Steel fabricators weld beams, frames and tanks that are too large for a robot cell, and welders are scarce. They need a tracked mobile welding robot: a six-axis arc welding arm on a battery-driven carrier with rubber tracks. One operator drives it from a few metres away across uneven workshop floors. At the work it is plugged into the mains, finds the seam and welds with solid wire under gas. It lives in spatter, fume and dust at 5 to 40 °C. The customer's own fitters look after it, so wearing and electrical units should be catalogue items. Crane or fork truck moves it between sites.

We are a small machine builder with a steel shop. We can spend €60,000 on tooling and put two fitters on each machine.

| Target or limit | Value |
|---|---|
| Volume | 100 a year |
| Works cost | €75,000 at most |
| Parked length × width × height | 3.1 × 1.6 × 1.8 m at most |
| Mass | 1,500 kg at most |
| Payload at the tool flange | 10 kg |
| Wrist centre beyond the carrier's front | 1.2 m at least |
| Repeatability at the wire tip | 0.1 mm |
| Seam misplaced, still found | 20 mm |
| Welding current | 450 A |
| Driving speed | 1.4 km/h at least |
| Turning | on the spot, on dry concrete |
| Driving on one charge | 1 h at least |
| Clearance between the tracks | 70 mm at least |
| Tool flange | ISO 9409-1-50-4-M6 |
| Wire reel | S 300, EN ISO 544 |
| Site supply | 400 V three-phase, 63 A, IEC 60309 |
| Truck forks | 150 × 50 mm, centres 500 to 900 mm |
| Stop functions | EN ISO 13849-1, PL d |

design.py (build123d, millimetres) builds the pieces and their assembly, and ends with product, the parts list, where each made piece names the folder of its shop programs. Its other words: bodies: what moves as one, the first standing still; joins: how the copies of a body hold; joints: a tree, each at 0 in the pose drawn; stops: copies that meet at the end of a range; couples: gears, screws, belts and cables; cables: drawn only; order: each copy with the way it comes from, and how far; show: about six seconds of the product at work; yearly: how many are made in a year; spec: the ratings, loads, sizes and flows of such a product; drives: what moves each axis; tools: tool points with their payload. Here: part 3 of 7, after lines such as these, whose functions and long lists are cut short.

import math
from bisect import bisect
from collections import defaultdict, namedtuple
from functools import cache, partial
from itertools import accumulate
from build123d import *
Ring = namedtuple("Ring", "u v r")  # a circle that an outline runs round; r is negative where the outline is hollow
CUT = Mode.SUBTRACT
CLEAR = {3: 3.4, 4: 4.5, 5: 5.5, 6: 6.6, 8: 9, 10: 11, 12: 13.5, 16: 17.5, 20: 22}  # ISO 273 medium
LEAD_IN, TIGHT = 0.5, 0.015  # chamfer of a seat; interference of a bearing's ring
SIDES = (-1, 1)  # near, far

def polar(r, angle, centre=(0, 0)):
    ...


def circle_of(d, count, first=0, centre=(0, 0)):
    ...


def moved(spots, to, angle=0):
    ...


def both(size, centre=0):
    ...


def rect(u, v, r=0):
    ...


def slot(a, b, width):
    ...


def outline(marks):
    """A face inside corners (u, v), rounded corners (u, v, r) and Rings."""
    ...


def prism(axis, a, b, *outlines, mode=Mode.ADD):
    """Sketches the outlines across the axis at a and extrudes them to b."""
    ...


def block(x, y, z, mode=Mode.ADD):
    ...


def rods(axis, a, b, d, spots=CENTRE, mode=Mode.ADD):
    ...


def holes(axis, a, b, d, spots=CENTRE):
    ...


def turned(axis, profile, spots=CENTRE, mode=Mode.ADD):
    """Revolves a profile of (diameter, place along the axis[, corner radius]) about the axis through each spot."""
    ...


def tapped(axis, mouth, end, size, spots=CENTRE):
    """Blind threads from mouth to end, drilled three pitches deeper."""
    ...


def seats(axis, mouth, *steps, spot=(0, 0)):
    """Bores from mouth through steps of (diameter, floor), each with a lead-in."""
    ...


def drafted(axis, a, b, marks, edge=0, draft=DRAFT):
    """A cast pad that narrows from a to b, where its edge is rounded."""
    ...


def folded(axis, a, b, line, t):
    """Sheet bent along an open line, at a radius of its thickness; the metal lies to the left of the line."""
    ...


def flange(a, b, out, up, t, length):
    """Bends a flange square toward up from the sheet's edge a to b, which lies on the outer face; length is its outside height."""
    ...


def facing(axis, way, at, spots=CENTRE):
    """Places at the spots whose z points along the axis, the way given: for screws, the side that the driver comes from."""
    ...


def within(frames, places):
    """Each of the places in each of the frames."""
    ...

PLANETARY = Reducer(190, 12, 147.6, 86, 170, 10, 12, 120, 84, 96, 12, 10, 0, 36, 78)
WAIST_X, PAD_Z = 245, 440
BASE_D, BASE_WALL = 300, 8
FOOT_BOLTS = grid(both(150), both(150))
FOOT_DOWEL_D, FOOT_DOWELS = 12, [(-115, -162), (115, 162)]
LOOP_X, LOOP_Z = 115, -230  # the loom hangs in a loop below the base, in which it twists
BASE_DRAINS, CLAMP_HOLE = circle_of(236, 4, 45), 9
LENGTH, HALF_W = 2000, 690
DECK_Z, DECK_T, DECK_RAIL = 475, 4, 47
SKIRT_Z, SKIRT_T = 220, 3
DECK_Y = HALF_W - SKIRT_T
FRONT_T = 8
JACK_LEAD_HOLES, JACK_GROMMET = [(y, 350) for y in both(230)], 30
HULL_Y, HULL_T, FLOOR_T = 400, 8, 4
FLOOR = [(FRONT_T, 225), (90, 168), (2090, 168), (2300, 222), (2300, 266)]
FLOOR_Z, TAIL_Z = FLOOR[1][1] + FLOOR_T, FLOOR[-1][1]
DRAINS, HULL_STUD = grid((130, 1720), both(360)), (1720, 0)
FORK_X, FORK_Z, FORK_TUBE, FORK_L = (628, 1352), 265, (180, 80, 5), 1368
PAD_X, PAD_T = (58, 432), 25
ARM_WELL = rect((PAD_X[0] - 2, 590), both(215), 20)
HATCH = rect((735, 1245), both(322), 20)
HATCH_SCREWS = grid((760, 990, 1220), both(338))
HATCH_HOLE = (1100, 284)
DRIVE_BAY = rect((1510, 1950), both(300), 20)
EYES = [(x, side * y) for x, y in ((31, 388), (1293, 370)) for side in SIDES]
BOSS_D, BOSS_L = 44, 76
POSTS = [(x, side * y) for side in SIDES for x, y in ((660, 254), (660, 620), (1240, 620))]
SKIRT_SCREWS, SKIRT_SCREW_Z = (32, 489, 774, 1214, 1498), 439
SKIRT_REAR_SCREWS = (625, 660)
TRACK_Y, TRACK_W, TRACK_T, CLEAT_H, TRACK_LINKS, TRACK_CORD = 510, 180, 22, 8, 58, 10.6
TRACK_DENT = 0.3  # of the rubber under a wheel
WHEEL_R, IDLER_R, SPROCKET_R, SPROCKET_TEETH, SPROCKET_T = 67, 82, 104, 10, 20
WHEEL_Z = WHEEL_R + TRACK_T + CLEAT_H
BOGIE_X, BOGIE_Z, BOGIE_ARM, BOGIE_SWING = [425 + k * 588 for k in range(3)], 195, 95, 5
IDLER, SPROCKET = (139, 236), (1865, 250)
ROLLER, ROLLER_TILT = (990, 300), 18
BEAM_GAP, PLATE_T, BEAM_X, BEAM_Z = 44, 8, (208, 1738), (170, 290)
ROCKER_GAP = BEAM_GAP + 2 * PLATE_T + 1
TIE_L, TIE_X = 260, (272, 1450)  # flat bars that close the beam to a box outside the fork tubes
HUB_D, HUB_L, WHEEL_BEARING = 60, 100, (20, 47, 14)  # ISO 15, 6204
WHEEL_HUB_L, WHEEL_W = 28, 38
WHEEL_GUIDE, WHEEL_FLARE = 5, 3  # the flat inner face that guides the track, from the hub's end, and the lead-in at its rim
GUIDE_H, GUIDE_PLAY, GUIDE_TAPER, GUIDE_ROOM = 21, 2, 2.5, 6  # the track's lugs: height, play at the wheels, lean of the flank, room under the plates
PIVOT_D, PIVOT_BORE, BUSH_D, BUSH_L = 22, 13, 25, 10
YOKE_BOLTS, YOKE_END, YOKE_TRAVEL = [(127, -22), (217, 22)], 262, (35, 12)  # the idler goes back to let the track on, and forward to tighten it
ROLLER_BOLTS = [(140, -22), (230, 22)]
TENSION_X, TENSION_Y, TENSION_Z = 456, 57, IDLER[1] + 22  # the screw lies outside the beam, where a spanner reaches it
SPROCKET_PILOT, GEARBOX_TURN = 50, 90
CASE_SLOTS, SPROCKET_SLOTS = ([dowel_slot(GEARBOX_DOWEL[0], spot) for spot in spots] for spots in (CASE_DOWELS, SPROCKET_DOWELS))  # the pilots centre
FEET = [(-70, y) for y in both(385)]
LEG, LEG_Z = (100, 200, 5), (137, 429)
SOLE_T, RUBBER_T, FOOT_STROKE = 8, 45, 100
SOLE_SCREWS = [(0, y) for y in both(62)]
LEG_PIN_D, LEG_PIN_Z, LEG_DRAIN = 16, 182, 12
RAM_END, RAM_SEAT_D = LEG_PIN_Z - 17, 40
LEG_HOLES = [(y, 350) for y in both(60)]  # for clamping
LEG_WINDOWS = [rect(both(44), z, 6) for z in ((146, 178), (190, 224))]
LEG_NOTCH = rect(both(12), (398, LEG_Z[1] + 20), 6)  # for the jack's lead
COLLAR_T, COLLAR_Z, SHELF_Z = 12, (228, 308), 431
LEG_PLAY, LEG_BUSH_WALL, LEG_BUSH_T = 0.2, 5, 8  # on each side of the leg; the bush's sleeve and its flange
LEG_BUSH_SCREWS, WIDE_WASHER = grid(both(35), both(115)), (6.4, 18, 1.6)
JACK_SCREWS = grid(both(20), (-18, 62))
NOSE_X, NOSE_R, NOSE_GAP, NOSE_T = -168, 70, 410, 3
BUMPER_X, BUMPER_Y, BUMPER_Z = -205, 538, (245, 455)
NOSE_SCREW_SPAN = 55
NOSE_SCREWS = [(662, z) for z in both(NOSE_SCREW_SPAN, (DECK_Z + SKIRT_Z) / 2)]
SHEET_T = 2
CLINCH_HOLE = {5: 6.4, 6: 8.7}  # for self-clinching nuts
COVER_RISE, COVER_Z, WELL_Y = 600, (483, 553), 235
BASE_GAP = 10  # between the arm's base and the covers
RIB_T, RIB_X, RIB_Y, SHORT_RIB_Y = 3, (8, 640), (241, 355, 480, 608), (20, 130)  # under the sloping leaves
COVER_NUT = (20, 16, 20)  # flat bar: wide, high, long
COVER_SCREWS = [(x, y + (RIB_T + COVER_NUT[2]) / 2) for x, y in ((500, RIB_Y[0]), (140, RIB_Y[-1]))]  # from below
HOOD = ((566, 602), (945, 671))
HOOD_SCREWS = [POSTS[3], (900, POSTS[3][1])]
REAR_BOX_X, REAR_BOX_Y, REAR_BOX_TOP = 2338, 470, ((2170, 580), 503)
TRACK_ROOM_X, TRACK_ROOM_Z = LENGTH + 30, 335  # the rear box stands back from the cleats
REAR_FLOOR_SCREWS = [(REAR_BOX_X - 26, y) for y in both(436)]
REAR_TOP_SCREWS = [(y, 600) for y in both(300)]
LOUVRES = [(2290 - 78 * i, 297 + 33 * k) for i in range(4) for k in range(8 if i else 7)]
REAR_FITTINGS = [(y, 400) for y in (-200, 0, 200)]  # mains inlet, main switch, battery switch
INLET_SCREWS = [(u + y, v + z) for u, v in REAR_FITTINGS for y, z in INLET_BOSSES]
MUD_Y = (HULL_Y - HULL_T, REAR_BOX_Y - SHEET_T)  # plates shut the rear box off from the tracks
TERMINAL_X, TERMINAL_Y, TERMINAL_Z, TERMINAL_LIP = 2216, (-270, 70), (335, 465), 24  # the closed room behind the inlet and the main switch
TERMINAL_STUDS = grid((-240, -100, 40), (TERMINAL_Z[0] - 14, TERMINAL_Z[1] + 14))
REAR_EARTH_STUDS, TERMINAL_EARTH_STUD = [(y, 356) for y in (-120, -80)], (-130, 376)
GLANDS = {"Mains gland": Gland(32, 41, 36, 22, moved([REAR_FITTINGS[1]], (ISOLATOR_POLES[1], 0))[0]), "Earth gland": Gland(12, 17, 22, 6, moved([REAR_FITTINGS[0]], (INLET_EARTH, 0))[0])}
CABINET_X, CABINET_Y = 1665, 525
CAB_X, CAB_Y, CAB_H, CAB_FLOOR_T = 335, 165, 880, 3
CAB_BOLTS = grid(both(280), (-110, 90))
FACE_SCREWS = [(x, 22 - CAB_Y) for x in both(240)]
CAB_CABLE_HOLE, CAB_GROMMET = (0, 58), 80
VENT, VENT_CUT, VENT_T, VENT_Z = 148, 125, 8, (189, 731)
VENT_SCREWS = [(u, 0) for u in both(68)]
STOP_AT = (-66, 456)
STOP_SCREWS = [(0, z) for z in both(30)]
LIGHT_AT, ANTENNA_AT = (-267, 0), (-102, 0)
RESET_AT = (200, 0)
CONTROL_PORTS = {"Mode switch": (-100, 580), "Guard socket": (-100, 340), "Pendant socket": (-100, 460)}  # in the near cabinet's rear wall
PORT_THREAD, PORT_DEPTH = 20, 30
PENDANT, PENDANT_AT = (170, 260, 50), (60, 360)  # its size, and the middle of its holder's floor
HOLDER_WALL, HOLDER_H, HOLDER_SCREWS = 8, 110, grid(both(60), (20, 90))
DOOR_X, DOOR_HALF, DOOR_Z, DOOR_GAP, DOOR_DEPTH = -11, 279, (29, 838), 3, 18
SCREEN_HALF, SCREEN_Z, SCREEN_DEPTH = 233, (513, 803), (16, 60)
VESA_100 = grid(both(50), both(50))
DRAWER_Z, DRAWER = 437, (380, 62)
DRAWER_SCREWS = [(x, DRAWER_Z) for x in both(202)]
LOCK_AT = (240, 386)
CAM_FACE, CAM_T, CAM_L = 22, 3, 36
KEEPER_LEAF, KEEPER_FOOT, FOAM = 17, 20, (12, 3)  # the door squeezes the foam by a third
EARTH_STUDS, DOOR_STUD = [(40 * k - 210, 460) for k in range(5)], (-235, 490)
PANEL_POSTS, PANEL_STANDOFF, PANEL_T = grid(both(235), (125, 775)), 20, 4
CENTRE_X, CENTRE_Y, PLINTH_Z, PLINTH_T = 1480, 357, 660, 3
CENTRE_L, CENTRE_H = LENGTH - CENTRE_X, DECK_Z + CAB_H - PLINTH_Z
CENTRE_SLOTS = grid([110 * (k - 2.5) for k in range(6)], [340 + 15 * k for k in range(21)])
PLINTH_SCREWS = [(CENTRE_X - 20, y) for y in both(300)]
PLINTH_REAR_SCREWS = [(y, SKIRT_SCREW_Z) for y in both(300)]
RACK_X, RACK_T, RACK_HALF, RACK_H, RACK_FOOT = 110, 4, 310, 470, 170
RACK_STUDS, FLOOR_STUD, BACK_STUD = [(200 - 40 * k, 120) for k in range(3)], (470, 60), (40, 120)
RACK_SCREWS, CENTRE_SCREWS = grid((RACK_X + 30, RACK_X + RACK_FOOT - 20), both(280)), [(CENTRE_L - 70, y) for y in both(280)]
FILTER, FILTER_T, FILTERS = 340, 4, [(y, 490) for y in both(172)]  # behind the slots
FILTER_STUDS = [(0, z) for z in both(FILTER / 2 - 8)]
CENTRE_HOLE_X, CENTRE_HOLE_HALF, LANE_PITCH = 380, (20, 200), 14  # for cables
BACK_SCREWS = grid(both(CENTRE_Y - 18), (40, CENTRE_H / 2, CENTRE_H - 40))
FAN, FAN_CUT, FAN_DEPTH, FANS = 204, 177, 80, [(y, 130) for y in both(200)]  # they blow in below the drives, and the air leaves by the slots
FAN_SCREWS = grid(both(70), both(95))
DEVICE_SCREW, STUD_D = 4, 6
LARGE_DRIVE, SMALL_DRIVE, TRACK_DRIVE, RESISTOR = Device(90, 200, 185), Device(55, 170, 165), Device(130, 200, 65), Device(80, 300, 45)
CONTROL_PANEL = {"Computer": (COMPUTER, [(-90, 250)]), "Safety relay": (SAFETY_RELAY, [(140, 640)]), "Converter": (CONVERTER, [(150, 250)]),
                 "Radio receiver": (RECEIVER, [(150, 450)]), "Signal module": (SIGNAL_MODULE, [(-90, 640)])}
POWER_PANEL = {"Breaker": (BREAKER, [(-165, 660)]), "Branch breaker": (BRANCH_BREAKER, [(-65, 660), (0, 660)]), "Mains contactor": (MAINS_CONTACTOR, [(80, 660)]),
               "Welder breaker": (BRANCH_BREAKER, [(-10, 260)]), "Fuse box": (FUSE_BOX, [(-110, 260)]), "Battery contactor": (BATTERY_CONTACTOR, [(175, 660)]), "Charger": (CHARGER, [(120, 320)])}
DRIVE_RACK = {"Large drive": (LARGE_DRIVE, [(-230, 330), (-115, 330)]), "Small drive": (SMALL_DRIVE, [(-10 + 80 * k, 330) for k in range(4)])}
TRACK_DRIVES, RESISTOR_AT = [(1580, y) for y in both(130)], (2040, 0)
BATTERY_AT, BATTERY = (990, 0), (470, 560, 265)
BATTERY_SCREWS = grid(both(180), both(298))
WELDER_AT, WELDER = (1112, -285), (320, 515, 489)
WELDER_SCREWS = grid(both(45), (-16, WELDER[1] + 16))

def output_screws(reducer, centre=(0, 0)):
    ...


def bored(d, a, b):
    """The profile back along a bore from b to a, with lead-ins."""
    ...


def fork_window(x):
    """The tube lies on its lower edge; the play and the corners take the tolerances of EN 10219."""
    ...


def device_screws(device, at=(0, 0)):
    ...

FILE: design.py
def make_hull_floor():
    half = HULL_Y - HULL_T
    with BuildPart() as floor:
        folded("y", -half, half, FLOOR, FLOOR_T)
        holes("z", FLOOR_Z - FLOOR_T, FLOOR_Z, CLINCH_HOLE[6], moved(BATTERY_SCREWS, BATTERY_AT))
        holes("z", FLOOR_Z - FLOOR_T, FLOOR_Z, DEVICE_SCREW, [s for at in TRACK_DRIVES for s in device_screws(TRACK_DRIVE, at)] + device_screws(RESISTOR, RESISTOR_AT))
        holes("z", FLOOR_Z - FLOOR_T, FLOOR_Z, STUD_D, [HULL_STUD])
        holes("z", FLOOR_Z - FLOOR_T, FLOOR_Z, 10, DRAINS)
    return floor.part


def make_front_plate():
    half, top = DECK_Y - DECK_T, DECK_Z - DECK_T
    with BuildPart() as plate:
        prism("x", 0, FRONT_T, rect(both(half), (SKIRT_Z, top), DECK_T + 1))
        holes("x", 0, FRONT_T, CLEAR[6], [(side * y, z) for side in SIDES for y, z in NOSE_SCREWS])
        holes("x", 0, FRONT_T, JACK_GROMMET, JACK_LEAD_HOLES)
    return plate.part


def in_cabinets(spots):
    return moved(spots, (CABINET_X, -CABINET_Y)) + moved(spots, (CABINET_X, CABINET_Y), 180)


DECK_NUTS = HATCH_SCREWS + PLINTH_SCREWS + in_cabinets(CAB_BOLTS)
RAIL_NUTS = [(x, SKIRT_SCREW_Z - DECK_Z) for x in SKIRT_SCREWS]
REAR_NUTS = [(y, SKIRT_SCREW_Z - DECK_Z) for y in [side * y for side in SIDES for y in SKIRT_REAR_SCREWS] + [y for y, _ in PLINTH_REAR_SCREWS]]


def make_deck():
    """Its edges are folded down to carry the skirts; z = 0 is its top."""
    t, end, half = DECK_T, LENGTH - 2 * DECK_T, DECK_Y - 2 * DECK_T
    with BuildPart() as deck:
        block((0, end), both(half), (-t, 0))
        for side in SIDES:
            flange((0, side * half, 0), (end - t, side * half, 0), (0, side, 0), (0, 0, -1), t, DECK_RAIL)
        flange((end, t - half, 0), (end, half - t, 0), (1, 0, 0), (0, 0, -1), t, DECK_RAIL)
        prism("z", -t, 0, ARM_WELL, HATCH, DRIVE_BAY, mode=CUT)
        holes("z", -t, 0, BOSS_D + 0.3, EYES)
        holes("z", -t, 0, POST_SPIGOT, POSTS)
        holes("z", -t, 0, CLEAR[5], in_cabinets(FACE_SCREWS))
        holes("z", -t, 0, CLEAR[6], [(x, side * y) for side in SIDES for x, y in COVER_SCREWS])
        holes("z", -t, 0, CLINCH_HOLE[6], DECK_NUTS)
        holes("y", -DECK_Y, DECK_Y, CLINCH_HOLE[6], RAIL_NUTS)
        holes("x", LENGTH - t, LENGTH, CLINCH_HOLE[6], REAR_NUTS)
    return deck.part


def make_arm_pad():
    with BuildPart() as pad:
        block(PAD_X, both(HULL_Y - HULL_T), (-PAD_T, 0))
        holes("z", -PAD_T, 0, 240, [(WAIST_X, 0)])
        prism("z", -PAD_T, 0, rect((WAIST_X, WAIST_X + LOOP_X + 32), both(74), 40), mode=CUT)  # for the loom's loop
        holes("z", -PAD_T, 0, 16, moved(FOOT_BOLTS, (WAIST_X, 0)))
        holes("z", -PAD_T, 0, FOOT_DOWEL_D, moved(FOOT_DOWELS, (WAIST_X, 0)))
    return pad.part


def box_tube(axis, a, b, u, v, wall):
    """EN 10219 hollow section."""
    prism(axis, a, b, rect(both(u / 2), both(v / 2), 2 * wall))
    prism(axis, a, b, rect(both(u / 2 - wall), both(v / 2 - wall), wall), mode=CUT)


def make_fork_tube():
    with BuildPart() as tube:
        box_tube("y", *both(FORK_L / 2), *FORK_TUBE)
    return tube.part


YOKE_HOLES = moved(YOKE_BOLTS, IDLER) + moved(ROLLER_BOLTS, ROLLER, -ROLLER_TILT)


def make_beam_plate():
    """Two of these make a track beam. The lugs below stop the bogies, and the fork tubes lie in the notches."""
    (front, rear), (low, high), swing = BEAM_X, BEAM_Z, math.radians(BOGIE_SWING)
    stop = BOGIE_Z - (BOGIE_Z - WHEEL_Z) * math.cos(swing) + BOGIE_ARM * math.sin(swing) + HUB_D / 2
    lugs = [corner for x in BOGIE_X for at in both(BOGIE_ARM + 6, x) for corner in ((at - 26, low, 8), (at - 12, stop, 4), (at + 12, stop, 4), (at + 26, low, 8))]
    with BuildPart() as plate:
        prism("y", 0, PLATE_T, [(front, low + 26, 8), (front + 50, low, 20), *lugs, (rear, low, 5), (rear, high, 20), (front, high, 20)])
        prism("y", 0, PLATE_T, *(fork_window(x) for x in FORK_X), slot(ROLLER, (ROLLER[0], ROLLER[1] + 10), HUB_D + 10), mode=CUT)
        holes("y", 0, PLATE_T, BUSH_D, [(x, BOGIE_Z) for x in BOGIE_X])
        holes("y", 0, PLATE_T, CLEAR[12], YOKE_HOLES)
    return plate.part


BEAM_SPACER, TENSION_BLOCK, THRUST_BLOCK = (22, 4), (20, 40, 45), (15, 30, 32)  # tube; flat bars: thick, high, long


def make_beam_spacer():
    d, wall = BEAM_SPACER
    with BuildPart() as spacer:
        rods("z", *both(BEAM_GAP / 2), d)
        holes("z", *both(BEAM_GAP / 2), d - 2 * wall)
    return spacer.part


def make_beam_tie():
    with BuildPart() as tie:
        block((0, TIE_L), both(BEAM_GAP / 2), both(PLATE_T / 2))
    return tie.part


def make_thrust_block(bar=THRUST_BLOCK):
    """Stands out from y = 0."""
    thick, high, long = bar
    with BuildPart() as lug:
        block((0, thick), (0, long), both(high / 2))
    return lug.part


TENSION_THREAD = [(TENSION_Y - BEAM_GAP / 2 - PLATE_T, 0)]


def make_tension_block():
    with BuildPart() as nut:
        add(make_thrust_block(TENSION_BLOCK))
        holes("x", 0, TENSION_BLOCK[0], 16, TENSION_THREAD)
    return nut.part


EYE_THREAD, POST_D, POST_SPIGOT, POST_THREAD = 34, 24, 14, 16
EYE_BOSS = [(0, 0), (BOSS_D, 0), (BOSS_D, BOSS_L), (0, BOSS_L)]


def make_eye_boss():
    with BuildPart() as boss:
        turned("z", EYE_BOSS)
        tapped("z", BOSS_L, BOSS_L - EYE_THREAD, 20)
    return boss.part


EYE_POST_Z = FORK_Z + FORK_TUBE[1] / 2
EYE_POST_L = DECK_Z + BOSS_L - EYE_POST_Z
EYE_POST = [(0, 0), (BOSS_D, 0), (BOSS_D, EYE_POST_L), (0, EYE_POST_L)]


def make_eye_post():
    """Takes a rear lifting eye's load down through the deck into the hull's side and the fork tube."""
    with BuildPart() as post:
        turned("z", EYE_POST)
        tapped("z", EYE_POST_L, EYE_POST_L - EYE_THREAD, 20)
    return post.part


POST = [(0, -DECK_T), (POST_SPIGOT - 1, -DECK_T), (POST_SPIGOT - 0.2, 0.5 - DECK_T), (POST_SPIGOT - 0.2, 0), (POST_D, 0), (POST_D, BOSS_L), (0, BOSS_L)]


def make_cover_post():
    """Its spigot finds its place in the deck."""
    with BuildPart() as post:
        turned("z", POST)
        tapped("z", BOSS_L, BOSS_L - POST_THREAD, 6)
    return post.part


def make_hatch():
    """Over the battery."""
    with BuildPart() as hatch:
        prism("z", 0, DECK_T, rect((722, 1256), both(352), 12))
        holes("z", 0, DECK_T, CLEAR[6], HATCH_SCREWS)
        holes("z", 0, DECK_T, CLINCH_HOLE[6], moved(WELDER_SCREWS, WELDER_AT))
        prism("z", 0, DECK_T, rect(both(60, HATCH_HOLE[0]), both(32, HATCH_HOLE[1]), 20), mode=CUT)
    return hatch.part


def make_rear_shelf():
    with BuildPart() as shelf:
        block((TRACK_ROOM_X, REAR_BOX_X), both(REAR_BOX_Y), (0, DECK_T))
        block((LENGTH, 2200), both(HULL_Y - 30), (0, DECK_T), CUT)
        holes("z", 0, DECK_T, CLEAR[5], REAR_FLOOR_SCREWS)
    return shelf.part


# ---------------------------------------------------------------- Running gear


def make_rocker_plate():
    """Origin on the pivot. The track's lugs pass under it."""
    drop, r = WHEEL_Z - BOGIE_Z, WHEEL_R - GUIDE_H - GUIDE_ROOM
    with BuildPart() as plate:
        prism("y", 0, PLATE_T, [Ring(0, 0, 24), (-30, -24, 24), Ring(-BOGIE_ARM, drop, r), (0, -42, 16), Ring(BOGIE_ARM, drop, r), (30, -24, 24)])
        holes("y", 0, PLATE_T, HUB_D + 0.3, [(x, drop) for x in both(BOGIE_ARM)])
        holes("y", 0, PLATE_T, CLEAR[12])
    return plate.part


def yoke_plate(wheel_r, bolts):
    """The track's lugs pass round its end."""
    prism("y", 0, PLATE_T, [Ring(0, 0, wheel_r - GUIDE_H - GUIDE_ROOM), (bolts[0][0] + 32, -40, 20), (YOKE_END, 4, 3), (YOKE_END, 40, 3)])
    holes("y", 0, PLATE_T, HUB_D + 0.3)


def make_yoke_plate():
    """Carries the idler."""
    back, forward = YOKE_TRAVEL
    with BuildPart() as plate:
        yoke_plate(IDLER_R, YOKE_BOLTS)
        prism("y", 0, PLATE_T, *(slot((x - back, z), (x + forward, z), CLEAR[12]) for x, z in YOKE_BOLTS), mode=CUT)
    return plate.part


def make_roller_plate():
    """Carries the upper roller."""
    with BuildPart() as plate:
        yoke_plate(WHEEL_R, ROLLER_BOLTS)
        holes("y", 0, PLATE_T, CLEAR[12], ROLLER_BOLTS)
    return plate.part


HUB_SEAT, HUB_BORE = HUB_L / 2 - WHEEL_BEARING[2], 41
HUB = [(HUB_D, -HUB_L / 2), (HUB_D, HUB_L / 2), *bored(WHEEL_BEARING[1] - TIGHT, HUB_SEAT, HUB_L / 2)[:2], (WHEEL_BEARING[1] - TIGHT, HUB_SEAT), (HUB_BORE, HUB_SEAT)]
HUB += [(d, -z) for d, z in reversed(HUB[2:])]


def make_hub():
    with BuildPart() as hub:
        turned("z", HUB)
    return hub.part


AXLE_END, AXLE_THREAD = HUB_L / 2 + WHEEL_HUB_L - 1, 26
AXLE_SEAT = WHEEL_BEARING[0] + 0.01  # k5
AXLE_HALF = [(26, HUB_SEAT), (AXLE_SEAT, HUB_SEAT), (AXLE_SEAT, HUB_L / 2 - 1), (WHEEL_BEARING[0] - 0.04, HUB_L / 2), (WHEEL_BEARING[0] - 0.04, AXLE_END - 1), (18.5, AXLE_END), (0, AXLE_END)]
AXLE = [(d, -z) for d, z in reversed(AXLE_HALF)] + AXLE_HALF


def make_axle():
    with BuildPart() as axle:
        turned("z", AXLE)
        for side in SIDES:
            tapped("z", side * AXLE_END, side * (AXLE_END - AXLE_THREAD), 12)
    return axle.part


WHEEL_PARTING = 12
WHEEL_FILLET = 5  # between web and rim, small enough for the web to feed that corner


@cache
def wheel_body(r):
    """A dished disc with three ribs, whose flat back guides the track; z runs outward from the face that meets the bearing."""
    d = 2 * r
    with BuildPart() as body:
        turned("z", [(0, 0), (27.5, 0), (28, 3), (48, 3), (54, WHEEL_GUIDE, 3), (d - 14, WHEEL_GUIDE, 10), (d - 0.3, WHEEL_GUIDE + WHEEL_FLARE, 2), (d, WHEEL_PARTING), (d - 1.1, WHEEL_W, 2), (d - 12, WHEEL_W, 2), (d - 16, 13, WHEEL_FILLET),
                     (42, 13, 4), (38, WHEEL_HUB_L), (0, WHEEL_HUB_L)])
        for angle in (30, 150, 270):
            add(drafted("z", WHEEL_PARTING, 26, slot(polar(17, angle), polar(r - 7, angle), 6)))
    return body.part


def make_wheel(r):
    with BuildPart() as wheel:
        add(wheel_body(r))
        seats("z", 0, (WHEEL_BEARING[0], WHEEL_HUB_L))
    return wheel.part


def make_road_wheel():
    return make_wheel(WHEEL_R)


def make_idler_wheel():
    return make_wheel(IDLER_R)


PIVOT = [(PIVOT_BORE, -ROCKER_GAP / 2), (PIVOT_D - 1, -ROCKER_GAP / 2), (PIVOT_D - 0.05, 0.5 - ROCKER_GAP / 2), (PIVOT_D - 0.05, ROCKER_GAP / 2 - 0.5), (PIVOT_D - 1, ROCKER_GAP / 2), (PIVOT_BORE, ROCKER_GAP / 2)]


def make_pivot_sleeve():
    """Clamped between the rocker plates, it turns in the beam's bushes."""
    with BuildPart() as sleeve:
        turned("z", PIVOT)
    return sleeve.part


def make_sprocket():
    root, tip, step = SPROCKET_R, SPROCKET_R + 19, 360 / SPROCKET_TEETH
    with BuildPart() as sprocket:
        rods("z", 0, SPROCKET_T, 2 * root)
        prism("z", 0, SPROCKET_T, *([polar(root - 4, k * step - 9), (*polar(tip, k * step - 3), 4), (*polar(tip, k * step + 3), 4), polar(root - 4, k * step + 9)] for k in range(SPROCKET_TEETH)))
        fillet([e for e in sprocket.edges().filter_by(Axis.Z) if abs(math.hypot(e.center().X, e.center().Y) - root) < 0.01], 3)
        holes("z", 0, SPROCKET_T, SPROCKET_PILOT + 0.3)
        holes("z", 0, SPROCKET_T, CLEAR[PLANETARY.out_screw], output_screws(PLANETARY))
        prism("z", 0, SPROCKET_T, *SPROCKET_SLOTS, mode=CUT)
    return sprocket.part


def track_line(out):
    """The track's way round its wheels, so far outside its inner face."""
    return [Ring(*at, r + out) for at, r in ((IDLER, IDLER_R), ((BOGIE_X[0] - BOGIE_ARM, WHEEL_Z), WHEEL_R), ((BOGIE_X[-1] + BOGIE_ARM, WHEEL_Z), WHEEL_R), (SPROCKET, SPROCKET_R), (ROLLER, WHEEL_R))]


def guide_lugs():
    """A pair of the track's lugs, which run between the wheels: x along the track, z outward from its inner face."""
    root = HUB_L / 2 + WHEEL_GUIDE - GUIDE_PLAY
    with BuildPart() as lugs:
        prism("y", *both(root), [(-7, -GUIDE_H), (7, -GUIDE_H), (13, 4), (-13, 4)])
        prism("x", *both(13), [(GUIDE_TAPER - root, -GUIDE_H), (root - GUIDE_TAPER, -GUIDE_H), (root, 0), (root, 4), (-root, 4), (-root, 0)], mode=Mode.INTERSECT)
        prism("x", *both(13), [(-15, -GUIDE_H), (15, -GUIDE_H), (13, 0), (13, 4), (-13, 4), (-13, 0)], mode=CUT)
    return lugs.part


def make_track():
    """Rubber track 180 x 72 x 58: cleats outside, guide lugs inside, and a row of holes for the sprocket."""
    cord, lugs = outline(track_line(TRACK_CORD)).outer_wire(), guide_lugs()
    start = cord.param_at_point((SPROCKET[0] + SPROCKET_R + TRACK_CORD, SPROCKET[1]))
    sense = math.copysign(1, cord.tangent_at(start).Y)

    def links(shift):
        """The place and the heading of each link on the cord line."""
        places = [(start + (k + shift) / TRACK_LINKS) % 1 for k in range(TRACK_LINKS)]
        return [(cord.position_at(s), cord.tangent_at(s) * sense) for s in places]

    def row(shift, shape):
        """The shape, in (along, outward from the inner face), at each link."""
        return [[tuple(at + way * u + Vector(way.Y, -way.X) * (v - TRACK_CORD))[:2] for u, v in shape] for at, way in links(shift)]

    with BuildPart() as track:
        prism("y", *both(TRACK_W / 2), track_line(TRACK_T))
        prism("y", *both(TRACK_W / 2), track_line(-TRACK_DENT), mode=CUT)
        prism("y", *both(SPROCKET_T / 2 + 1.5), *row(0, [(-18, -6), (18, -6), (22, TRACK_T + 2), (-22, TRACK_T + 2)]), mode=CUT)
        cleat = [(13.5, TRACK_T - 5), (11, TRACK_T + CLEAT_H - 1), (4, TRACK_T + CLEAT_H - 0.1)]
        prism("y", *both(TRACK_W / 2), *row(0.5, cleat + [(-u, v) for u, v in reversed(cleat)]))
        add([Plane((at.X, 0, at.Y), x_dir=(way.X, 0, way.Y), z_dir=(way.Y, 0, -way.X)).location * Pos(0, 0, -TRACK_CORD) * lugs for at, way in links(0.5)])
    return track.part


# ---------------------------------------------------------------- Feet


def make_leg():
    with BuildPart() as leg:
        box_tube("z", *LEG_Z, *LEG)
        prism("x", -LEG[0] / 2, 0, *LEG_WINDOWS, mode=CUT)
        holes("x", *both(LEG[0] / 2), CLAMP_HOLE, LEG_HOLES)
        holes("y", *both(LEG[1] / 2), LEG_PIN_D, [(0, LEG_PIN_Z)])
        prism("y", *both(LEG[1] / 2), LEG_NOTCH, mode=CUT)
    return leg.part


def make_sole():
    with BuildPart() as sole:
        prism("z", 0, SOLE_T, rect(both(LEG[0] / 2), both(LEG[1] / 2), 2 * LEG[2]))
        holes("z", 0, SOLE_T, CLEAR[10], SOLE_SCREWS)
        holes("z", 0, SOLE_T, LEG_DRAIN)
    return sole.part


RAM_SEAT = [(LEG_DRAIN, LEG_Z[0]), (RAM_SEAT_D, LEG_Z[0]), (RAM_SEAT_D, RAM_END - 0.1), (LEG_DRAIN, RAM_END - 0.1)]


def make_ram_seat():
    """The jack pushes on this; the pin only lifts the leg."""
    with BuildPart() as seat:
        turned("z", RAM_SEAT)
    return seat.part


LEG_PIN = [(0, -LEG[1] / 2), (LEG_PIN_D - 1, -LEG[1] / 2), (LEG_PIN_D + 0.04, 1.5 - LEG[1] / 2), (LEG_PIN_D + 0.04, LEG[1] / 2 - 1.5), (LEG_PIN_D - 1, LEG[1] / 2), (0, LEG[1] / 2)]


def make_leg_pin():
    with BuildPart() as pin:
        turned("z", LEG_PIN)
    return pin.part


def round_leg(out):
    """An outline so far outside the leg's tube."""
    return rect(both(LEG[0] / 2 + out), both(LEG[1] / 2 + out), 1.6 * LEG[2] + out)


def on_front_plate(front, half):
    """A plate that reaches from the front plate past the leg."""
    return [(-front, -half, 12), (-FEET[0][0], -half), (-FEET[0][0], half), (-front, half, 12)]


def make_leg_collar():
    with BuildPart() as collar:
        prism("z", 0, COLLAR_T, on_front_plate(90, 130))
        prism("z", 0, COLLAR_T, round_leg(LEG_BUSH_WALL + 0.1), mode=CUT)
        holes("z", 0, COLLAR_T, 6, LEG_BUSH_SCREWS)
    return collar.part


LEG_BUSH_FLANGE = rect(both(LEG[0] / 2 + 14), both(LEG[1] / 2 + 24), 22)


def make_leg_bush():
    """Lines a collar, into which its sleeve reaches down from z = 0. Its window is milled to suit the batch of tube."""
    with BuildPart() as bush:
        prism("z", 0, LEG_BUSH_T, LEG_BUSH_FLANGE)
        prism("z", -COLLAR_T, 0, round_leg(LEG_BUSH_WALL))
        prism("z", -COLLAR_T, LEG_BUSH_T, round_leg(LEG_PLAY), mode=CUT)
        holes("z", 0, LEG_BUSH_T, CLEAR[6], LEG_BUSH_SCREWS)
    return bush.part


def make_jack_shelf():
    """Narrow enough for a key to reach the screws of the upper bush."""
    with BuildPart() as shelf:
        prism("z", 0, COLLAR_T, on_front_plate(70, 104))
        holes("z", 0, COLLAR_T, CLEAR[8], JACK_SCREWS)
    return shelf.part


# ---------------------------------------------------------------- Nose, skirts and covers


NOSE_NUTS = [(-NOSE_SCREWS[0][0], z) for z in both(NOSE_SCREW_SPAN)]


def make_nose_corner():
    """As on the near side; turned over for the far side. z = 0 is half way up."""
    t, half = NOSE_T, (DECK_Z - SKIRT_Z) / 2
    with BuildPart() as corner:
        prism("z", -half, half, [(NOSE_X, -NOSE_GAP), (NOSE_X, -HALF_W, NOSE_R), (0, -HALF_W, 2 * t), (0, 48 - HALF_W), (-t, 48 - HALF_W), (-t, t - HALF_W, t), (NOSE_X + t, t - HALF_W, NOSE_R - t), (NOSE_X + t, -NOSE_GAP)])
        holes("x", -t, 0, CLINCH_HOLE[6], NOSE_NUTS)
    return corner.part


def make_nose_cap(side):
    t, inner = NOSE_T, NOSE_GAP + 2 * NOSE_T
    with BuildPart() as cap:
        prism("z", -t, 0, [(NOSE_X + t, side * inner), (-2 * t - 1, side * inner), (-2 * t - 1, side * (HALF_W - t)), (NOSE_X + t, side * (HALF_W - t), NOSE_R - t)][::side])
        flange((NOSE_X + t, side * inner, 0), (-2 * t - 1, side * inner, 0), (0, -side, 0), (0, 0, -1), t, DECK_Z - BUMPER_Z[1] + t)
    return cap.part


def make_near_nose_cap():
    return make_nose_cap(-1)


def make_far_nose_cap():
    return make_nose_cap(1)


BUMPER = [(-2 - NOSE_T, DECK_Z), (-2 - NOSE_T, BUMPER_Z[1]), (BUMPER_X, BUMPER_Z[1]), (BUMPER_X, BUMPER_Z[0]), (NOSE_X - 1.8, SKIRT_Z + 1)]


def make_bumper():
    with BuildPart() as bumper:
        folded("y", *both(BUMPER_Y), BUMPER, NOSE_T)
        for side in SIDES:
            block((NOSE_X, 0), (side * NOSE_GAP, side * BUMPER_Y), (BUMPER_Z[1] - NOSE_T, DECK_Z), CUT)
    return bumper.part


BEVEL = NOSE_X - BUMPER_X - NOSE_T  # of the bumper's ends, at 45 degrees

def make_bumper_end():
    with BuildPart() as end:
        prism("y", *both(NOSE_T / 2), [(0, BUMPER_Z[1]), (0, BUMPER_Z[0]), (BEVEL * math.sqrt(2), SKIRT_Z + 2), (BEVEL * math.sqrt(2), BUMPER_Z[1])])
    return end.part


def make_bumper_gusset():
    with BuildPart() as gusset:
        prism("z", *both(NOSE_T / 2), [(0, 0), (0, BEVEL), (-BEVEL, 0)])
    return gusset.part


SKIRT_SEAM = CABINET_X - CAB_X


def fork_notch(x):
    return rect(both(FORK_TUBE[0] / 2 + 4, x), (SKIRT_Z - 10, FORK_Z + FORK_TUBE[1] / 2 + 1), 3)


def make_front_skirt():
    with BuildPart() as skirt:
        block((0, SKIRT_SEAM - 0.5), (0, SKIRT_T), (SKIRT_Z, DECK_Z))
        prism("y", 0, SKIRT_T, *(fork_notch(x) for x in FORK_X), mode=CUT)
        holes("y", 0, SKIRT_T, CLEAR[6], [(x, SKIRT_SCREW_Z) for x in SKIRT_SCREWS[:-1]])
    return skirt.part


def make_rear_skirt(side):
    t, end = SKIRT_T, LENGTH - SKIRT_T
    with BuildPart() as skirt:
        block((SKIRT_SEAM + 0.5, end), (side * DECK_Y, side * HALF_W), (SKIRT_Z, DECK_Z))
        flange((end, side * HALF_W, SKIRT_Z), (end, side * HALF_W, DECK_Z), (1, 0, 0), (0, -side, 0), t, 80)
        prism("y", *both(HALF_W), fork_notch(FORK_X[1]), mode=CUT)
        holes("y", *both(HALF_W), CLEAR[6], [(SKIRT_SCREWS[-1], SKIRT_SCREW_Z)])
        holes("x", LENGTH, LENGTH + t, CLEAR[6], [(side * y, SKIRT_SCREW_Z) for y in SKIRT_REAR_SCREWS])
    return skirt.part


def make_near_rear_skirt():
    return make_rear_skirt(-1)


def make_far_rear_skirt():
    return make_rear_skirt(1)


def make_deck_cover(side):
    """A side wall with a sloping and a level leaf folded in from its top edge. The sloping leaves meet in front of the arm."""
    t, y, end = SHEET_T, side * HALF_W, SKIRT_SEAM - 1
    low, knee, top = (0, COVER_Z[0] - 2 * t), (COVER_RISE, COVER_Z[1] - 2 * t), COVER_Z[1] - 2 * t
    slope = Vector(knee[0] - low[0], 0, knee[1] - low[1]).normalized()
    with BuildPart() as cover:
        prism("y", y, y - side * t, [(0, DECK_Z + 1), (end, DECK_Z + 1), (end, top), knee, low])
        flange(Vector(low[0], y, low[1]) + slope, Vector(knee[0], y, knee[1]) - slope, (-slope.Z, 0, slope.X), (0, -side, 0), t, HALF_W - 1)
        with BuildSketch(Plane((WAIST_X, 0, COVER_Z[0] + WAIST_X * slope.Z), x_dir=slope, z_dir=(-slope.Z, 0, slope.X))) as well:
            add(outline(slot((0, 0), (COVER_RISE, 0), BASE_D + 2 * BASE_GAP)))
        extrude(well.sketch, amount=3 * t, both=True, mode=CUT)
        flange((knee[0] + 1, y, top), (end, y, top), (0, 0, 1), (0, -side, 0), t, HALF_W - WELL_Y)
        prism("z", top, COVER_Z[1], rect(both(WELDER[0] / 2 + 4, WELDER_AT[0]), (WELDER_AT[1] - 8, WELDER_AT[1] + WELDER[1] + 8), 5), mode=CUT)
        prism("z", top, COVER_Z[1], rect(both(70, HATCH_HOLE[0]), (WELL_Y - 20, HATCH_HOLE[1] + 36), 12), mode=CUT)
        holes("z", top, COVER_Z[1], CLEAR[6], POSTS)
        holes("z", top, COVER_Z[1], CLINCH_HOLE[5], [(HOOD_SCREWS[1][0], side * HOOD_SCREWS[1][1])])
        holes("z", top, COVER_Z[1], CLEAR[20], EYES[2:])
        with Locations(*[Plane((x, y, COVER_Z[0] + x * slope.Z), z_dir=(-slope.Z, 0, slope.X)).location for x, y in EYES[:2]]):
            Cylinder(BOSS_D / 2 + 2, 12, mode=CUT)
    return cover.part


def make_near_deck_cover():
    return make_deck_cover(-1)


def make_far_deck_cover():
    return make_deck_cover(1)


def under_cover(x):
    """The height of a deck cover's underside."""
    rise = (COVER_Z[1] - COVER_Z[0]) / COVER_RISE
    return min(COVER_Z[0] - 2 * SHEET_T + x * rise + SHEET_T * math.hypot(1, rise), COVER_Z[1] - SHEET_T)


def make_cover_rib():
    """Stands on the deck, carries the sloping leaf and ties it to the level one."""
    front, rear = RIB_X
    with BuildPart() as rib:
        prism("y", *both(RIB_T / 2), [(front, DECK_Z), (rear, DECK_Z), *((x, under_cover(x)) for x in (rear, COVER_RISE, COVER_RISE - 1, front))])
    return rib.part


def make_short_cover_rib():
    """In front of the arm."""
    front, rear = RIB_X[0], WAIST_X - BASE_D / 2 - BASE_GAP - 5
    with BuildPart() as rib:
        prism("y", *both(RIB_T / 2), [(front, DECK_Z), (rear, DECK_Z), (rear, under_cover(rear)), (front, under_cover(front))])
    return rib.part


COVER_THREAD = [(COVER_NUT[0] / 2, COVER_NUT[2] / 2)]


def make_cover_nut():
    """Welded to a rib."""
    with BuildPart() as nut:
        add(make_thrust_block(COVER_NUT))
        holes("z", *both(COVER_NUT[1] / 2), 6, COVER_THREAD)
    return nut.part


def make_hood():
    """Over the arm's plugs."""
    t, foot = SHEET_T, COVER_Z[1]
    front, rear = (Vector(x, 0, z) for x, z in HOOD)
    slope = (rear - front).normalized()
    up = Vector(-slope.Z, 0, slope.X)
    a, b = front - up * 2 * t + slope * 3 * t, rear - up * 2 * t
    with BuildPart() as hood:
        for side in SIDES:
            y = Vector(0, side * WELL_Y, 0)
            prism("y", y.Y, y.Y - side * t, [(a.X, foot + 2 * t), (b.X, foot + 2 * t), (b.X, b.Z), (a.X, a.Z)])
            flange(a + y, b + y, up, (0, -side, 0), t, WELL_Y)
            flange((COVER_RISE + 10, y.Y - side * t, foot + 2 * t), (b.X, y.Y - side * t, foot + 2 * t), (0, 0, -1), (0, side, 0), t, 34)
            holes("z", foot, foot + t, CLEAR[6], [(x, side * v) for x, v in HOOD_SCREWS])
        flange(*(front + slope * 3 * t + Vector(0, y, 0) for y in both(WELL_Y - 3 * t)), -slope, -up, t, 50)
    return hood.part


REAR_BOX = [(LENGTH + PLINTH_T, REAR_BOX_TOP[0][1]), REAR_BOX_TOP[0], (REAR_BOX_X, REAR_BOX_TOP[1]), (REAR_BOX_X, TAIL_Z + DECK_T)]


def make_rear_box():
    half, t = REAR_BOX_Y - SHEET_T, SHEET_T
    with BuildPart() as box:
        folded("y", -half, half, [(REAR_BOX_X - 40, REAR_BOX[-1][1]), *REAR_BOX[:0:-1], (REAR_BOX[0][0] + t, REAR_BOX[0][1]), (REAR_BOX[0][0] + t, REAR_TOP_SCREWS[0][1] + 12)], t)
        for side in SIDES:
            block((LENGTH, LENGTH + 12), (side * (CENTRE_Y - 7), side * half), (REAR_BOX[0][1] - t, PLINTH_Z), CUT)
        holes("z", REAR_BOX[-1][1], REAR_BOX[-1][1] + t, CLINCH_HOLE[5], REAR_FLOOR_SCREWS)
        holes("x", LENGTH, LENGTH + 10, CLEAR[6], REAR_TOP_SCREWS)
        holes("x", REAR_BOX_X - t, REAR_BOX_X, 76, REAR_FITTINGS)
        holes("x", REAR_BOX_X - t, REAR_BOX_X, CLEAR[5], INLET_SCREWS)
        holes("x", REAR_BOX_X - t, REAR_BOX_X, STUD_D, TERMINAL_STUDS + REAR_EARTH_STUDS)
    return box.part


def make_rear_box_side():
    with BuildPart() as side:
        prism("y", 0, SHEET_T, [(LENGTH + 4, TRACK_ROOM_Z), (TRACK_ROOM_X, REAR_BOX[-1][1]), REAR_BOX[3], (*REAR_BOX[2], 4), (*REAR_BOX[1], 4), (LENGTH + 4, REAR_BOX[0][1])])
        prism("y", 0, SHEET_T, *(slot((x - 28, z), (x + 28, z), 8) for x, z in LOUVRES), mode=CUT)
    return side.part


def make_mud_plate():
    """Between the hull's side and the rear box's, behind a track."""
    with BuildPart() as plate:
        folded("y", *both((MUD_Y[1] - MUD_Y[0]) / 2), [(LENGTH + 4, DECK_Z), (LENGTH + 4, TRACK_ROOM_Z), (TRACK_ROOM_X, REAR_BOX[-1][1])], SHEET_T)
    return plate.part


def make_terminal_box():
    """Shuts in the terminals of the inlet and the main switch. It is set on the rear wall with liquid gasket."""
    t, wall, (low, high) = SHEET_T, REAR_BOX_X - SHEET_T, TERMINAL_Z
    with BuildPart() as box:
        folded("y", *TERMINAL_Y, [(wall, low - TERMINAL_LIP), (wall, low + t), (TERMINAL_X + t, low + t), (TERMINAL_X + t, high - t), (wall, high - t), (wall, high + TERMINAL_LIP)], t)
        holes("x", wall - t, wall, CLEAR[6], TERMINAL_STUDS)
        holes("x", TERMINAL_X, TERMINAL_X + t, STUD_D, [TERMINAL_EARTH_STUD])
        for gland in GLANDS.values():
            holes("x", TERMINAL_X, TERMINAL_X + t, gland.size + 0.3, [gland.at])
    return box.part


def make_terminal_box_end():
    with BuildPart() as end:
        prism("y", 0, SHEET_T, rect((TERMINAL_X, REAR_BOX_X - SHEET_T), TERMINAL_Z, 1))
    return end.part


# ---------------------------------------------------------------- Cabinets

STANDOFF_HOLE = {4: 7.1, 6: 8.7}


def make_cabinet_shell():
    """Both end walls and the back. The far cabinet is the near one turned round, so that its stop button faces the rear."""
    t = SHEET_T
    with BuildPart() as shell:
        folded("z", 0, CAB_H - t, [(CAB_X, -CAB_Y), (CAB_X, CAB_Y), (-CAB_X, CAB_Y), (-CAB_X, -CAB_Y)], t)
        prism("x", *both(CAB_X), *(rect(both(VENT_CUT / 2), both(VENT_CUT / 2, z), 2) for z in VENT_Z), mode=CUT)
        holes("x", *both(CAB_X), CLEAR[4], [s for z in VENT_Z for s in moved(VENT_SCREWS, (0, z))])
        holes("x", -CAB_X, 0, 22.5, [STOP_AT])
        holes("x", -CAB_X, 0, CLEAR[4], moved(STOP_SCREWS, STOP_AT))
        holes("y", 0, CAB_Y, STANDOFF_HOLE[6], PANEL_POSTS)
        holes("y", 0, CAB_Y, CAB_GROMMET, [CAB_CABLE_HOLE])
    return shell.part


def make_control_shell():
    """The near one, with holes in its rear wall for the mode switch, the safety sockets and the pendant's holder."""
    with BuildPart() as shell:
        add(make_cabinet_shell())
        holes("x", 0, CAB_X, PORT_THREAD + 0.5, list(CONTROL_PORTS.values()))
        holes("x", 0, CAB_X, CLEAR[4], moved(HOLDER_SCREWS, PENDANT_AT))
    return shell.part


def make_cabinet_floor():
    with BuildPart() as floor:
        prism("z", 0, CAB_FLOOR_T, [(SHEET_T - CAB_X, -CAB_Y), (CAB_X - SHEET_T, -CAB_Y), (CAB_X - SHEET_T, CAB_Y - SHEET_T, 3), (SHEET_T - CAB_X, CAB_Y - SHEET_T, 3)])
        holes("z", 0, CAB_FLOOR_T, CLEAR[6], CAB_BOLTS)
        holes("z", 0, CAB_FLOOR_T, CLEAR[5], FACE_SCREWS)
    return floor.part


def make_plain_roof():
    with BuildPart() as roof:
        prism("z", -SHEET_T, 0, [(-CAB_X, -CAB_Y), (CAB_X, -CAB_Y), (CAB_X, CAB_Y, 2 * SHEET_T), (-CAB_X, CAB_Y, 2 * SHEET_T)])
        holes("z", -SHEET_T, 0, CLEAR[5], FACE_SCREWS)
    return roof.part


def make_control_roof():
    with BuildPart() as roof:
        add(make_plain_roof())
        holes("z", -SHEET_T, 0, CLEAR[12], [LIGHT_AT, ANTENNA_AT])
        holes("z", -SHEET_T, 0, CLEAR[16], [RESET_AT])
    return roof.part


def make_door_frame():
    t, half, top = SHEET_T, CAB_X - SHEET_T - 0.3, CAB_H - SHEET_T
    with BuildPart() as frame:
        folded("x", -half, half, [(34 - CAB_Y, top), (-CAB_Y, top), (-CAB_Y, CAB_FLOOR_T), (34 - CAB_Y, CAB_FLOOR_T)], t)
        prism("y", -CAB_Y, t - CAB_Y, rect(both(DOOR_HALF, DOOR_X), DOOR_Z, 2), mode=CUT)
        holes("z", 0, CAB_H, CLINCH_HOLE[5], FACE_SCREWS)
    return frame.part


KEEPER_Y = CAM_FACE - SHEET_T


def make_door_keeper():
    """Welded behind the frame: the door shuts against its foam strip, and the lock's cam turns in behind it.."""
    t, edge, (low, high) = SHEET_T, DOOR_HALF, DOOR_Z
    with BuildPart() as keeper:
        folded("z", low, high, [(edge - KEEPER_LEAF, KEEPER_Y), (edge + t, KEEPER_Y), (edge + t, t), (edge + KEEPER_FOOT, t)], t)
    return keeper.part


SILL_X = (-DOOR_HALF - 2, DOOR_HALF - KEEPER_LEAF)


def make_door_sill():
    """As behind the frame's lower edge, which is z = 0."""
    t = SHEET_T
    with BuildPart() as sill:
        folded("x", *both((SILL_X[1] - SILL_X[0]) / 2), [(KEEPER_Y, KEEPER_LEAF), (KEEPER_Y, -t), (t, -t), (t, -KEEPER_FOOT)], t)
    return sill.part


def door_leaf():
    """Origin in the middle of its width, on its outer face. The hinges are on -x."""
    t, half, (low, high) = SHEET_T, DOOR_HALF - DOOR_GAP, (DOOR_Z[0] + DOOR_GAP + 2 * SHEET_T, DOOR_Z[1] - DOOR_GAP - 2 * SHEET_T)
    with BuildPart() as door:
        block((-half, half - 2 * t), (0, t), (low, high))
        for z, out in ((low, -1), (high, 1)):
            flange((-half, 0, z), (half - 3 * t, 0, z), (0, 0, out), (0, 1, 0), t, DOOR_DEPTH)
        flange((half - 2 * t, 0, low + t), (half - 2 * t, 0, high - t), (1, 0, 0), (0, 1, 0), t, DOOR_DEPTH)
        holes("y", 0, t, CLEAR[20], [LOCK_AT])
    return door.part


def make_plain_door():
    with BuildPart() as door:
        add(door_leaf())
        holes("y", 0, SHEET_T, STUD_D, [DOOR_STUD])
    return door.part


def make_screen_door():
    with BuildPart() as door:
        add(door_leaf())
        prism("y", 0, SHEET_T, rect(both(SCREEN_HALF), SCREEN_Z, 1), rect(both(DRAWER[0] / 2), both(DRAWER[1] / 2, DRAWER_Z), 1), mode=CUT)
        holes("y", 0, SHEET_T, STANDOFF_HOLE[4], DRAWER_SCREWS)
    return door.part


POCKET = [(SHEET_T, SCREEN_Z[1]), (SCREEN_DEPTH[1], SCREEN_Z[1]), (SCREEN_DEPTH[0], SCREEN_Z[0]), (SHEET_T, SCREEN_Z[0])]
SCREEN_FRAME = Plane((0, sum(SCREEN_DEPTH) / 2, sum(SCREEN_Z) / 2), x_dir=(1, 0, 0), z_dir=(0, SCREEN_Z[0] - SCREEN_Z[1], SCREEN_DEPTH[1] - SCREEN_DEPTH[0])).location


def make_screen_pocket():
    """Leans the screen back behind the door."""
    with BuildPart() as pocket:
        folded("x", *both(SCREEN_HALF), POCKET, SHEET_T)
        for d, spots in ((CLEAR[4], VESA_100), (40, [(0, -100)])):
            with Locations(*within(SCREEN_FRAME, facing("z", 1, 0, spots))):
                Cylinder(d / 2, 4 * SHEET_T, mode=CUT)
    return pocket.part


def make_pocket_cheek():
    with BuildPart() as cheek:
        prism("x", 0, SHEET_T, [(SHEET_T, SCREEN_Z[0] - 2), (SCREEN_DEPTH[0] + 2, SCREEN_Z[0] - 2, 2), (SCREEN_DEPTH[1] + 3, SCREEN_Z[1] + 2, 2), (SHEET_T, SCREEN_Z[1] + 2)])
    return cheek.part


def panel_screws(layout):
    return [s for device, spots in layout.values() for at in spots for s in device_screws(device, at)]


def make_power_panel(layout=POWER_PANEL, studs=EARTH_STUDS):
    with BuildPart() as panel:
        prism("y", 0, PANEL_T, rect(both(255), (105, 795), 5))
        holes("y", 0, PANEL_T, CLEAR[6], PANEL_POSTS)
        holes("y", 0, PANEL_T, DEVICE_SCREW, panel_screws(layout))
        holes("y", 0, PANEL_T, STUD_D, studs)
    return panel.part


def make_control_panel():
    return make_power_panel(CONTROL_PANEL, EARTH_STUDS[:1])


PLINTH_NUTS = moved(RACK_SCREWS + CENTRE_SCREWS, (CENTRE_X, 0))


def centre_cable_hole(lip=0, x=0):
    return rect(both(CENTRE_HOLE_HALF[0] + lip, x + CENTRE_HOLE_X), both(CENTRE_HOLE_HALF[1] + lip), 10 + lip)


def make_plinth():
    t, rear = PLINTH_T, LENGTH + PLINTH_T
    with BuildPart() as plinth:
        folded("y", *both(CENTRE_Y), [(rear, SKIRT_SCREW_Z - 14), (rear, PLINTH_Z), (CENTRE_X, PLINTH_Z), (CENTRE_X, DECK_Z + t), (CENTRE_X - 34, DECK_Z + t)], t)
        holes("z", DECK_Z, DECK_Z + t, CLEAR[6], PLINTH_SCREWS)
        holes("x", LENGTH, rear, CLEAR[6], PLINTH_REAR_SCREWS)
        holes("x", LENGTH, rear, CLINCH_HOLE[6], REAR_TOP_SCREWS)
        holes("z", PLINTH_Z - t, PLINTH_Z, CLINCH_HOLE[6], PLINTH_NUTS)
        prism("z", PLINTH_Z - t, PLINTH_Z, centre_cable_hole(x=CENTRE_X), mode=CUT)
    return plinth.part


def make_drive_cabinet():
    t, rear, y = SHEET_T, CENTRE_L, CENTRE_Y
    with BuildPart() as shell:
        folded("z", 0, CENTRE_H - t, [(rear, y - 30), (rear, y), (0, y), (0, -y), (rear, -y), (rear, 30 - y)], t)
        prism("x", 0, t, *(slot((u - 40, z), (u + 40, z), 5) for u, z in CENTRE_SLOTS), mode=CUT)
        holes("x", 0, t, STUD_D, [s for at in FILTERS for s in moved(FILTER_STUDS, at)])
        holes("x", rear - t, rear, CLINCH_HOLE[5], BACK_SCREWS)
    return shell.part


def make_drive_cabinet_floor():
    with BuildPart() as floor:
        prism("z", 0, CAB_FLOOR_T, rect((SHEET_T, CENTRE_L - SHEET_T), both(CENTRE_Y - SHEET_T), 3))
        holes("z", 0, CAB_FLOOR_T, CLEAR[6], RACK_SCREWS + CENTRE_SCREWS)
        prism("z", 0, CAB_FLOOR_T, centre_cable_hole(), mode=CUT)
        holes("z", 0, CAB_FLOOR_T, STUD_D, [FLOOR_STUD])
    return floor.part


def make_drive_cabinet_roof():
    with BuildPart() as roof:
        prism("z", -SHEET_T, 0, rect((0, CENTRE_L), both(CENTRE_Y), 2 * SHEET_T))
    return roof.part


def make_drive_cabinet_back():
    with BuildPart() as back:
        prism("x", 0, SHEET_T, rect(both(CENTRE_Y - 4), (4, CENTRE_H - 4), 4))
        holes("x", 0, SHEET_T, CLEAR[5], BACK_SCREWS)
        prism("x", 0, SHEET_T, *(rect(both(FAN_CUT / 2, y), both(FAN_CUT / 2, z), 2) for y, z in FANS), mode=CUT)
        holes("x", 0, SHEET_T, CLEAR[4], [s for at in FANS for s in moved(FAN_SCREWS, at)])
        holes("x", 0, SHEET_T, STUD_D, [BACK_STUD])
    return back.part


def make_drive_rack():
    t = RACK_T
    with BuildPart() as rack:
        folded("y", *both(RACK_HALF), [(RACK_X - 30, RACK_H), (RACK_X, RACK_H), (RACK_X, CAB_FLOOR_T), (RACK_X + RACK_FOOT, CAB_FLOOR_T)], t)
        holes("z", 0, 10, CLEAR[6], RACK_SCREWS)
        holes("x", RACK_X, RACK_X + t, DEVICE_SCREW, panel_screws(DRIVE_RACK))
        holes("x", RACK_X, RACK_X + t, STUD_D, RACK_STUDS)
    return rack.part


def make_rack_gusset():
    """Origin in the rack's inside corner."""
    t, long, high = RACK_T, RACK_FOOT - RACK_T, RACK_H - 30
    with BuildPart() as gusset:
        prism("y", *both(t / 2), [(2 * t, 0), (long, 0), (long, 20), (20, high), (0, high), (0, 2 * t)])
    return gusset.part


# ---------------------------------------------------------------- Standard parts

CAP_HEAD = {3: 5.5, 4: 7, 5: 8.5, 6: 10, 8: 13, 10: 16, 12: 18, 16: 24}  # ISO 4762
HEX_KEY = {3: 2.5, 4: 3, 5: 4, 6: 5, 8: 6, 10: 8, 12: 10, 16: 14}
BUTTON_HEAD = {3: (5.7, 1.65, 2), 4: (7.6, 2.2, 2.5), 5: (9.5, 2.75, 3), 6: (10.5, 3.3, 4)}  # ISO 7380: across, high, key
HEX_HEAD = {6: (10, 4), 12: (18, 7.5), 16: (24, 10), 20: (30, 12.5)}  # ISO 4017: across flats, high
LOCK_NUT = {6: (5.2, 7), 12: (10.8, 14.4)}  # ISO 7040: hexagon, over the insert
CLINCH_NUT = {5: (8.7, 2), 6: (11, 4)}  # across, high
RUN = 0.1  # play inside a bought unit, on the diameter


def hexagon(flats):
    return circle_of(2 * flats / math.sqrt(3), 6)


def shank(d, length):
    tip = min(0.12 * d, 0.6)
    return [(0, -length), (d - 2 * tip, -length), (d, tip - length), (d, 0)]


def make_cap_screw(d, length):
    with BuildPart() as screw:
        turned("z", shank(d, length) + [(CAP_HEAD[d], 0), (CAP_HEAD[d], 0.9 * d), (CAP_HEAD[d] - 0.16 * d, d), (0, d)])
        prism("z", 0.45 * d, d, hexagon(HEX_KEY[d]), mode=CUT)
    return screw.part


def make_button_screw(d, length):
    head, high, key = BUTTON_HEAD[d]
    with BuildPart() as screw:
        turned("z", shank(d, length) + [(head, 0), (head, 0.15 * high), (0.7 * head, high, 0.8 * high), (0, high)])
        prism("z", 0.4 * high, high, hexagon(key), mode=CUT)
    return screw.part


def make_hex_bolt(d, length):
    with BuildPart() as bolt:
        turned("z", shank(d, length) + [(0, 0)])
        prism("z", 0, HEX_HEAD[d][1], hexagon(HEX_HEAD[d][0]))
    return bolt.part


def make_set_screw(d, length):
    with BuildPart() as screw:
        turned("z", shank(d, length) + [(0, 0)])
        prism("z", -0.39 * length, 0, hexagon(d / 2), mode=CUT)
    return screw.part
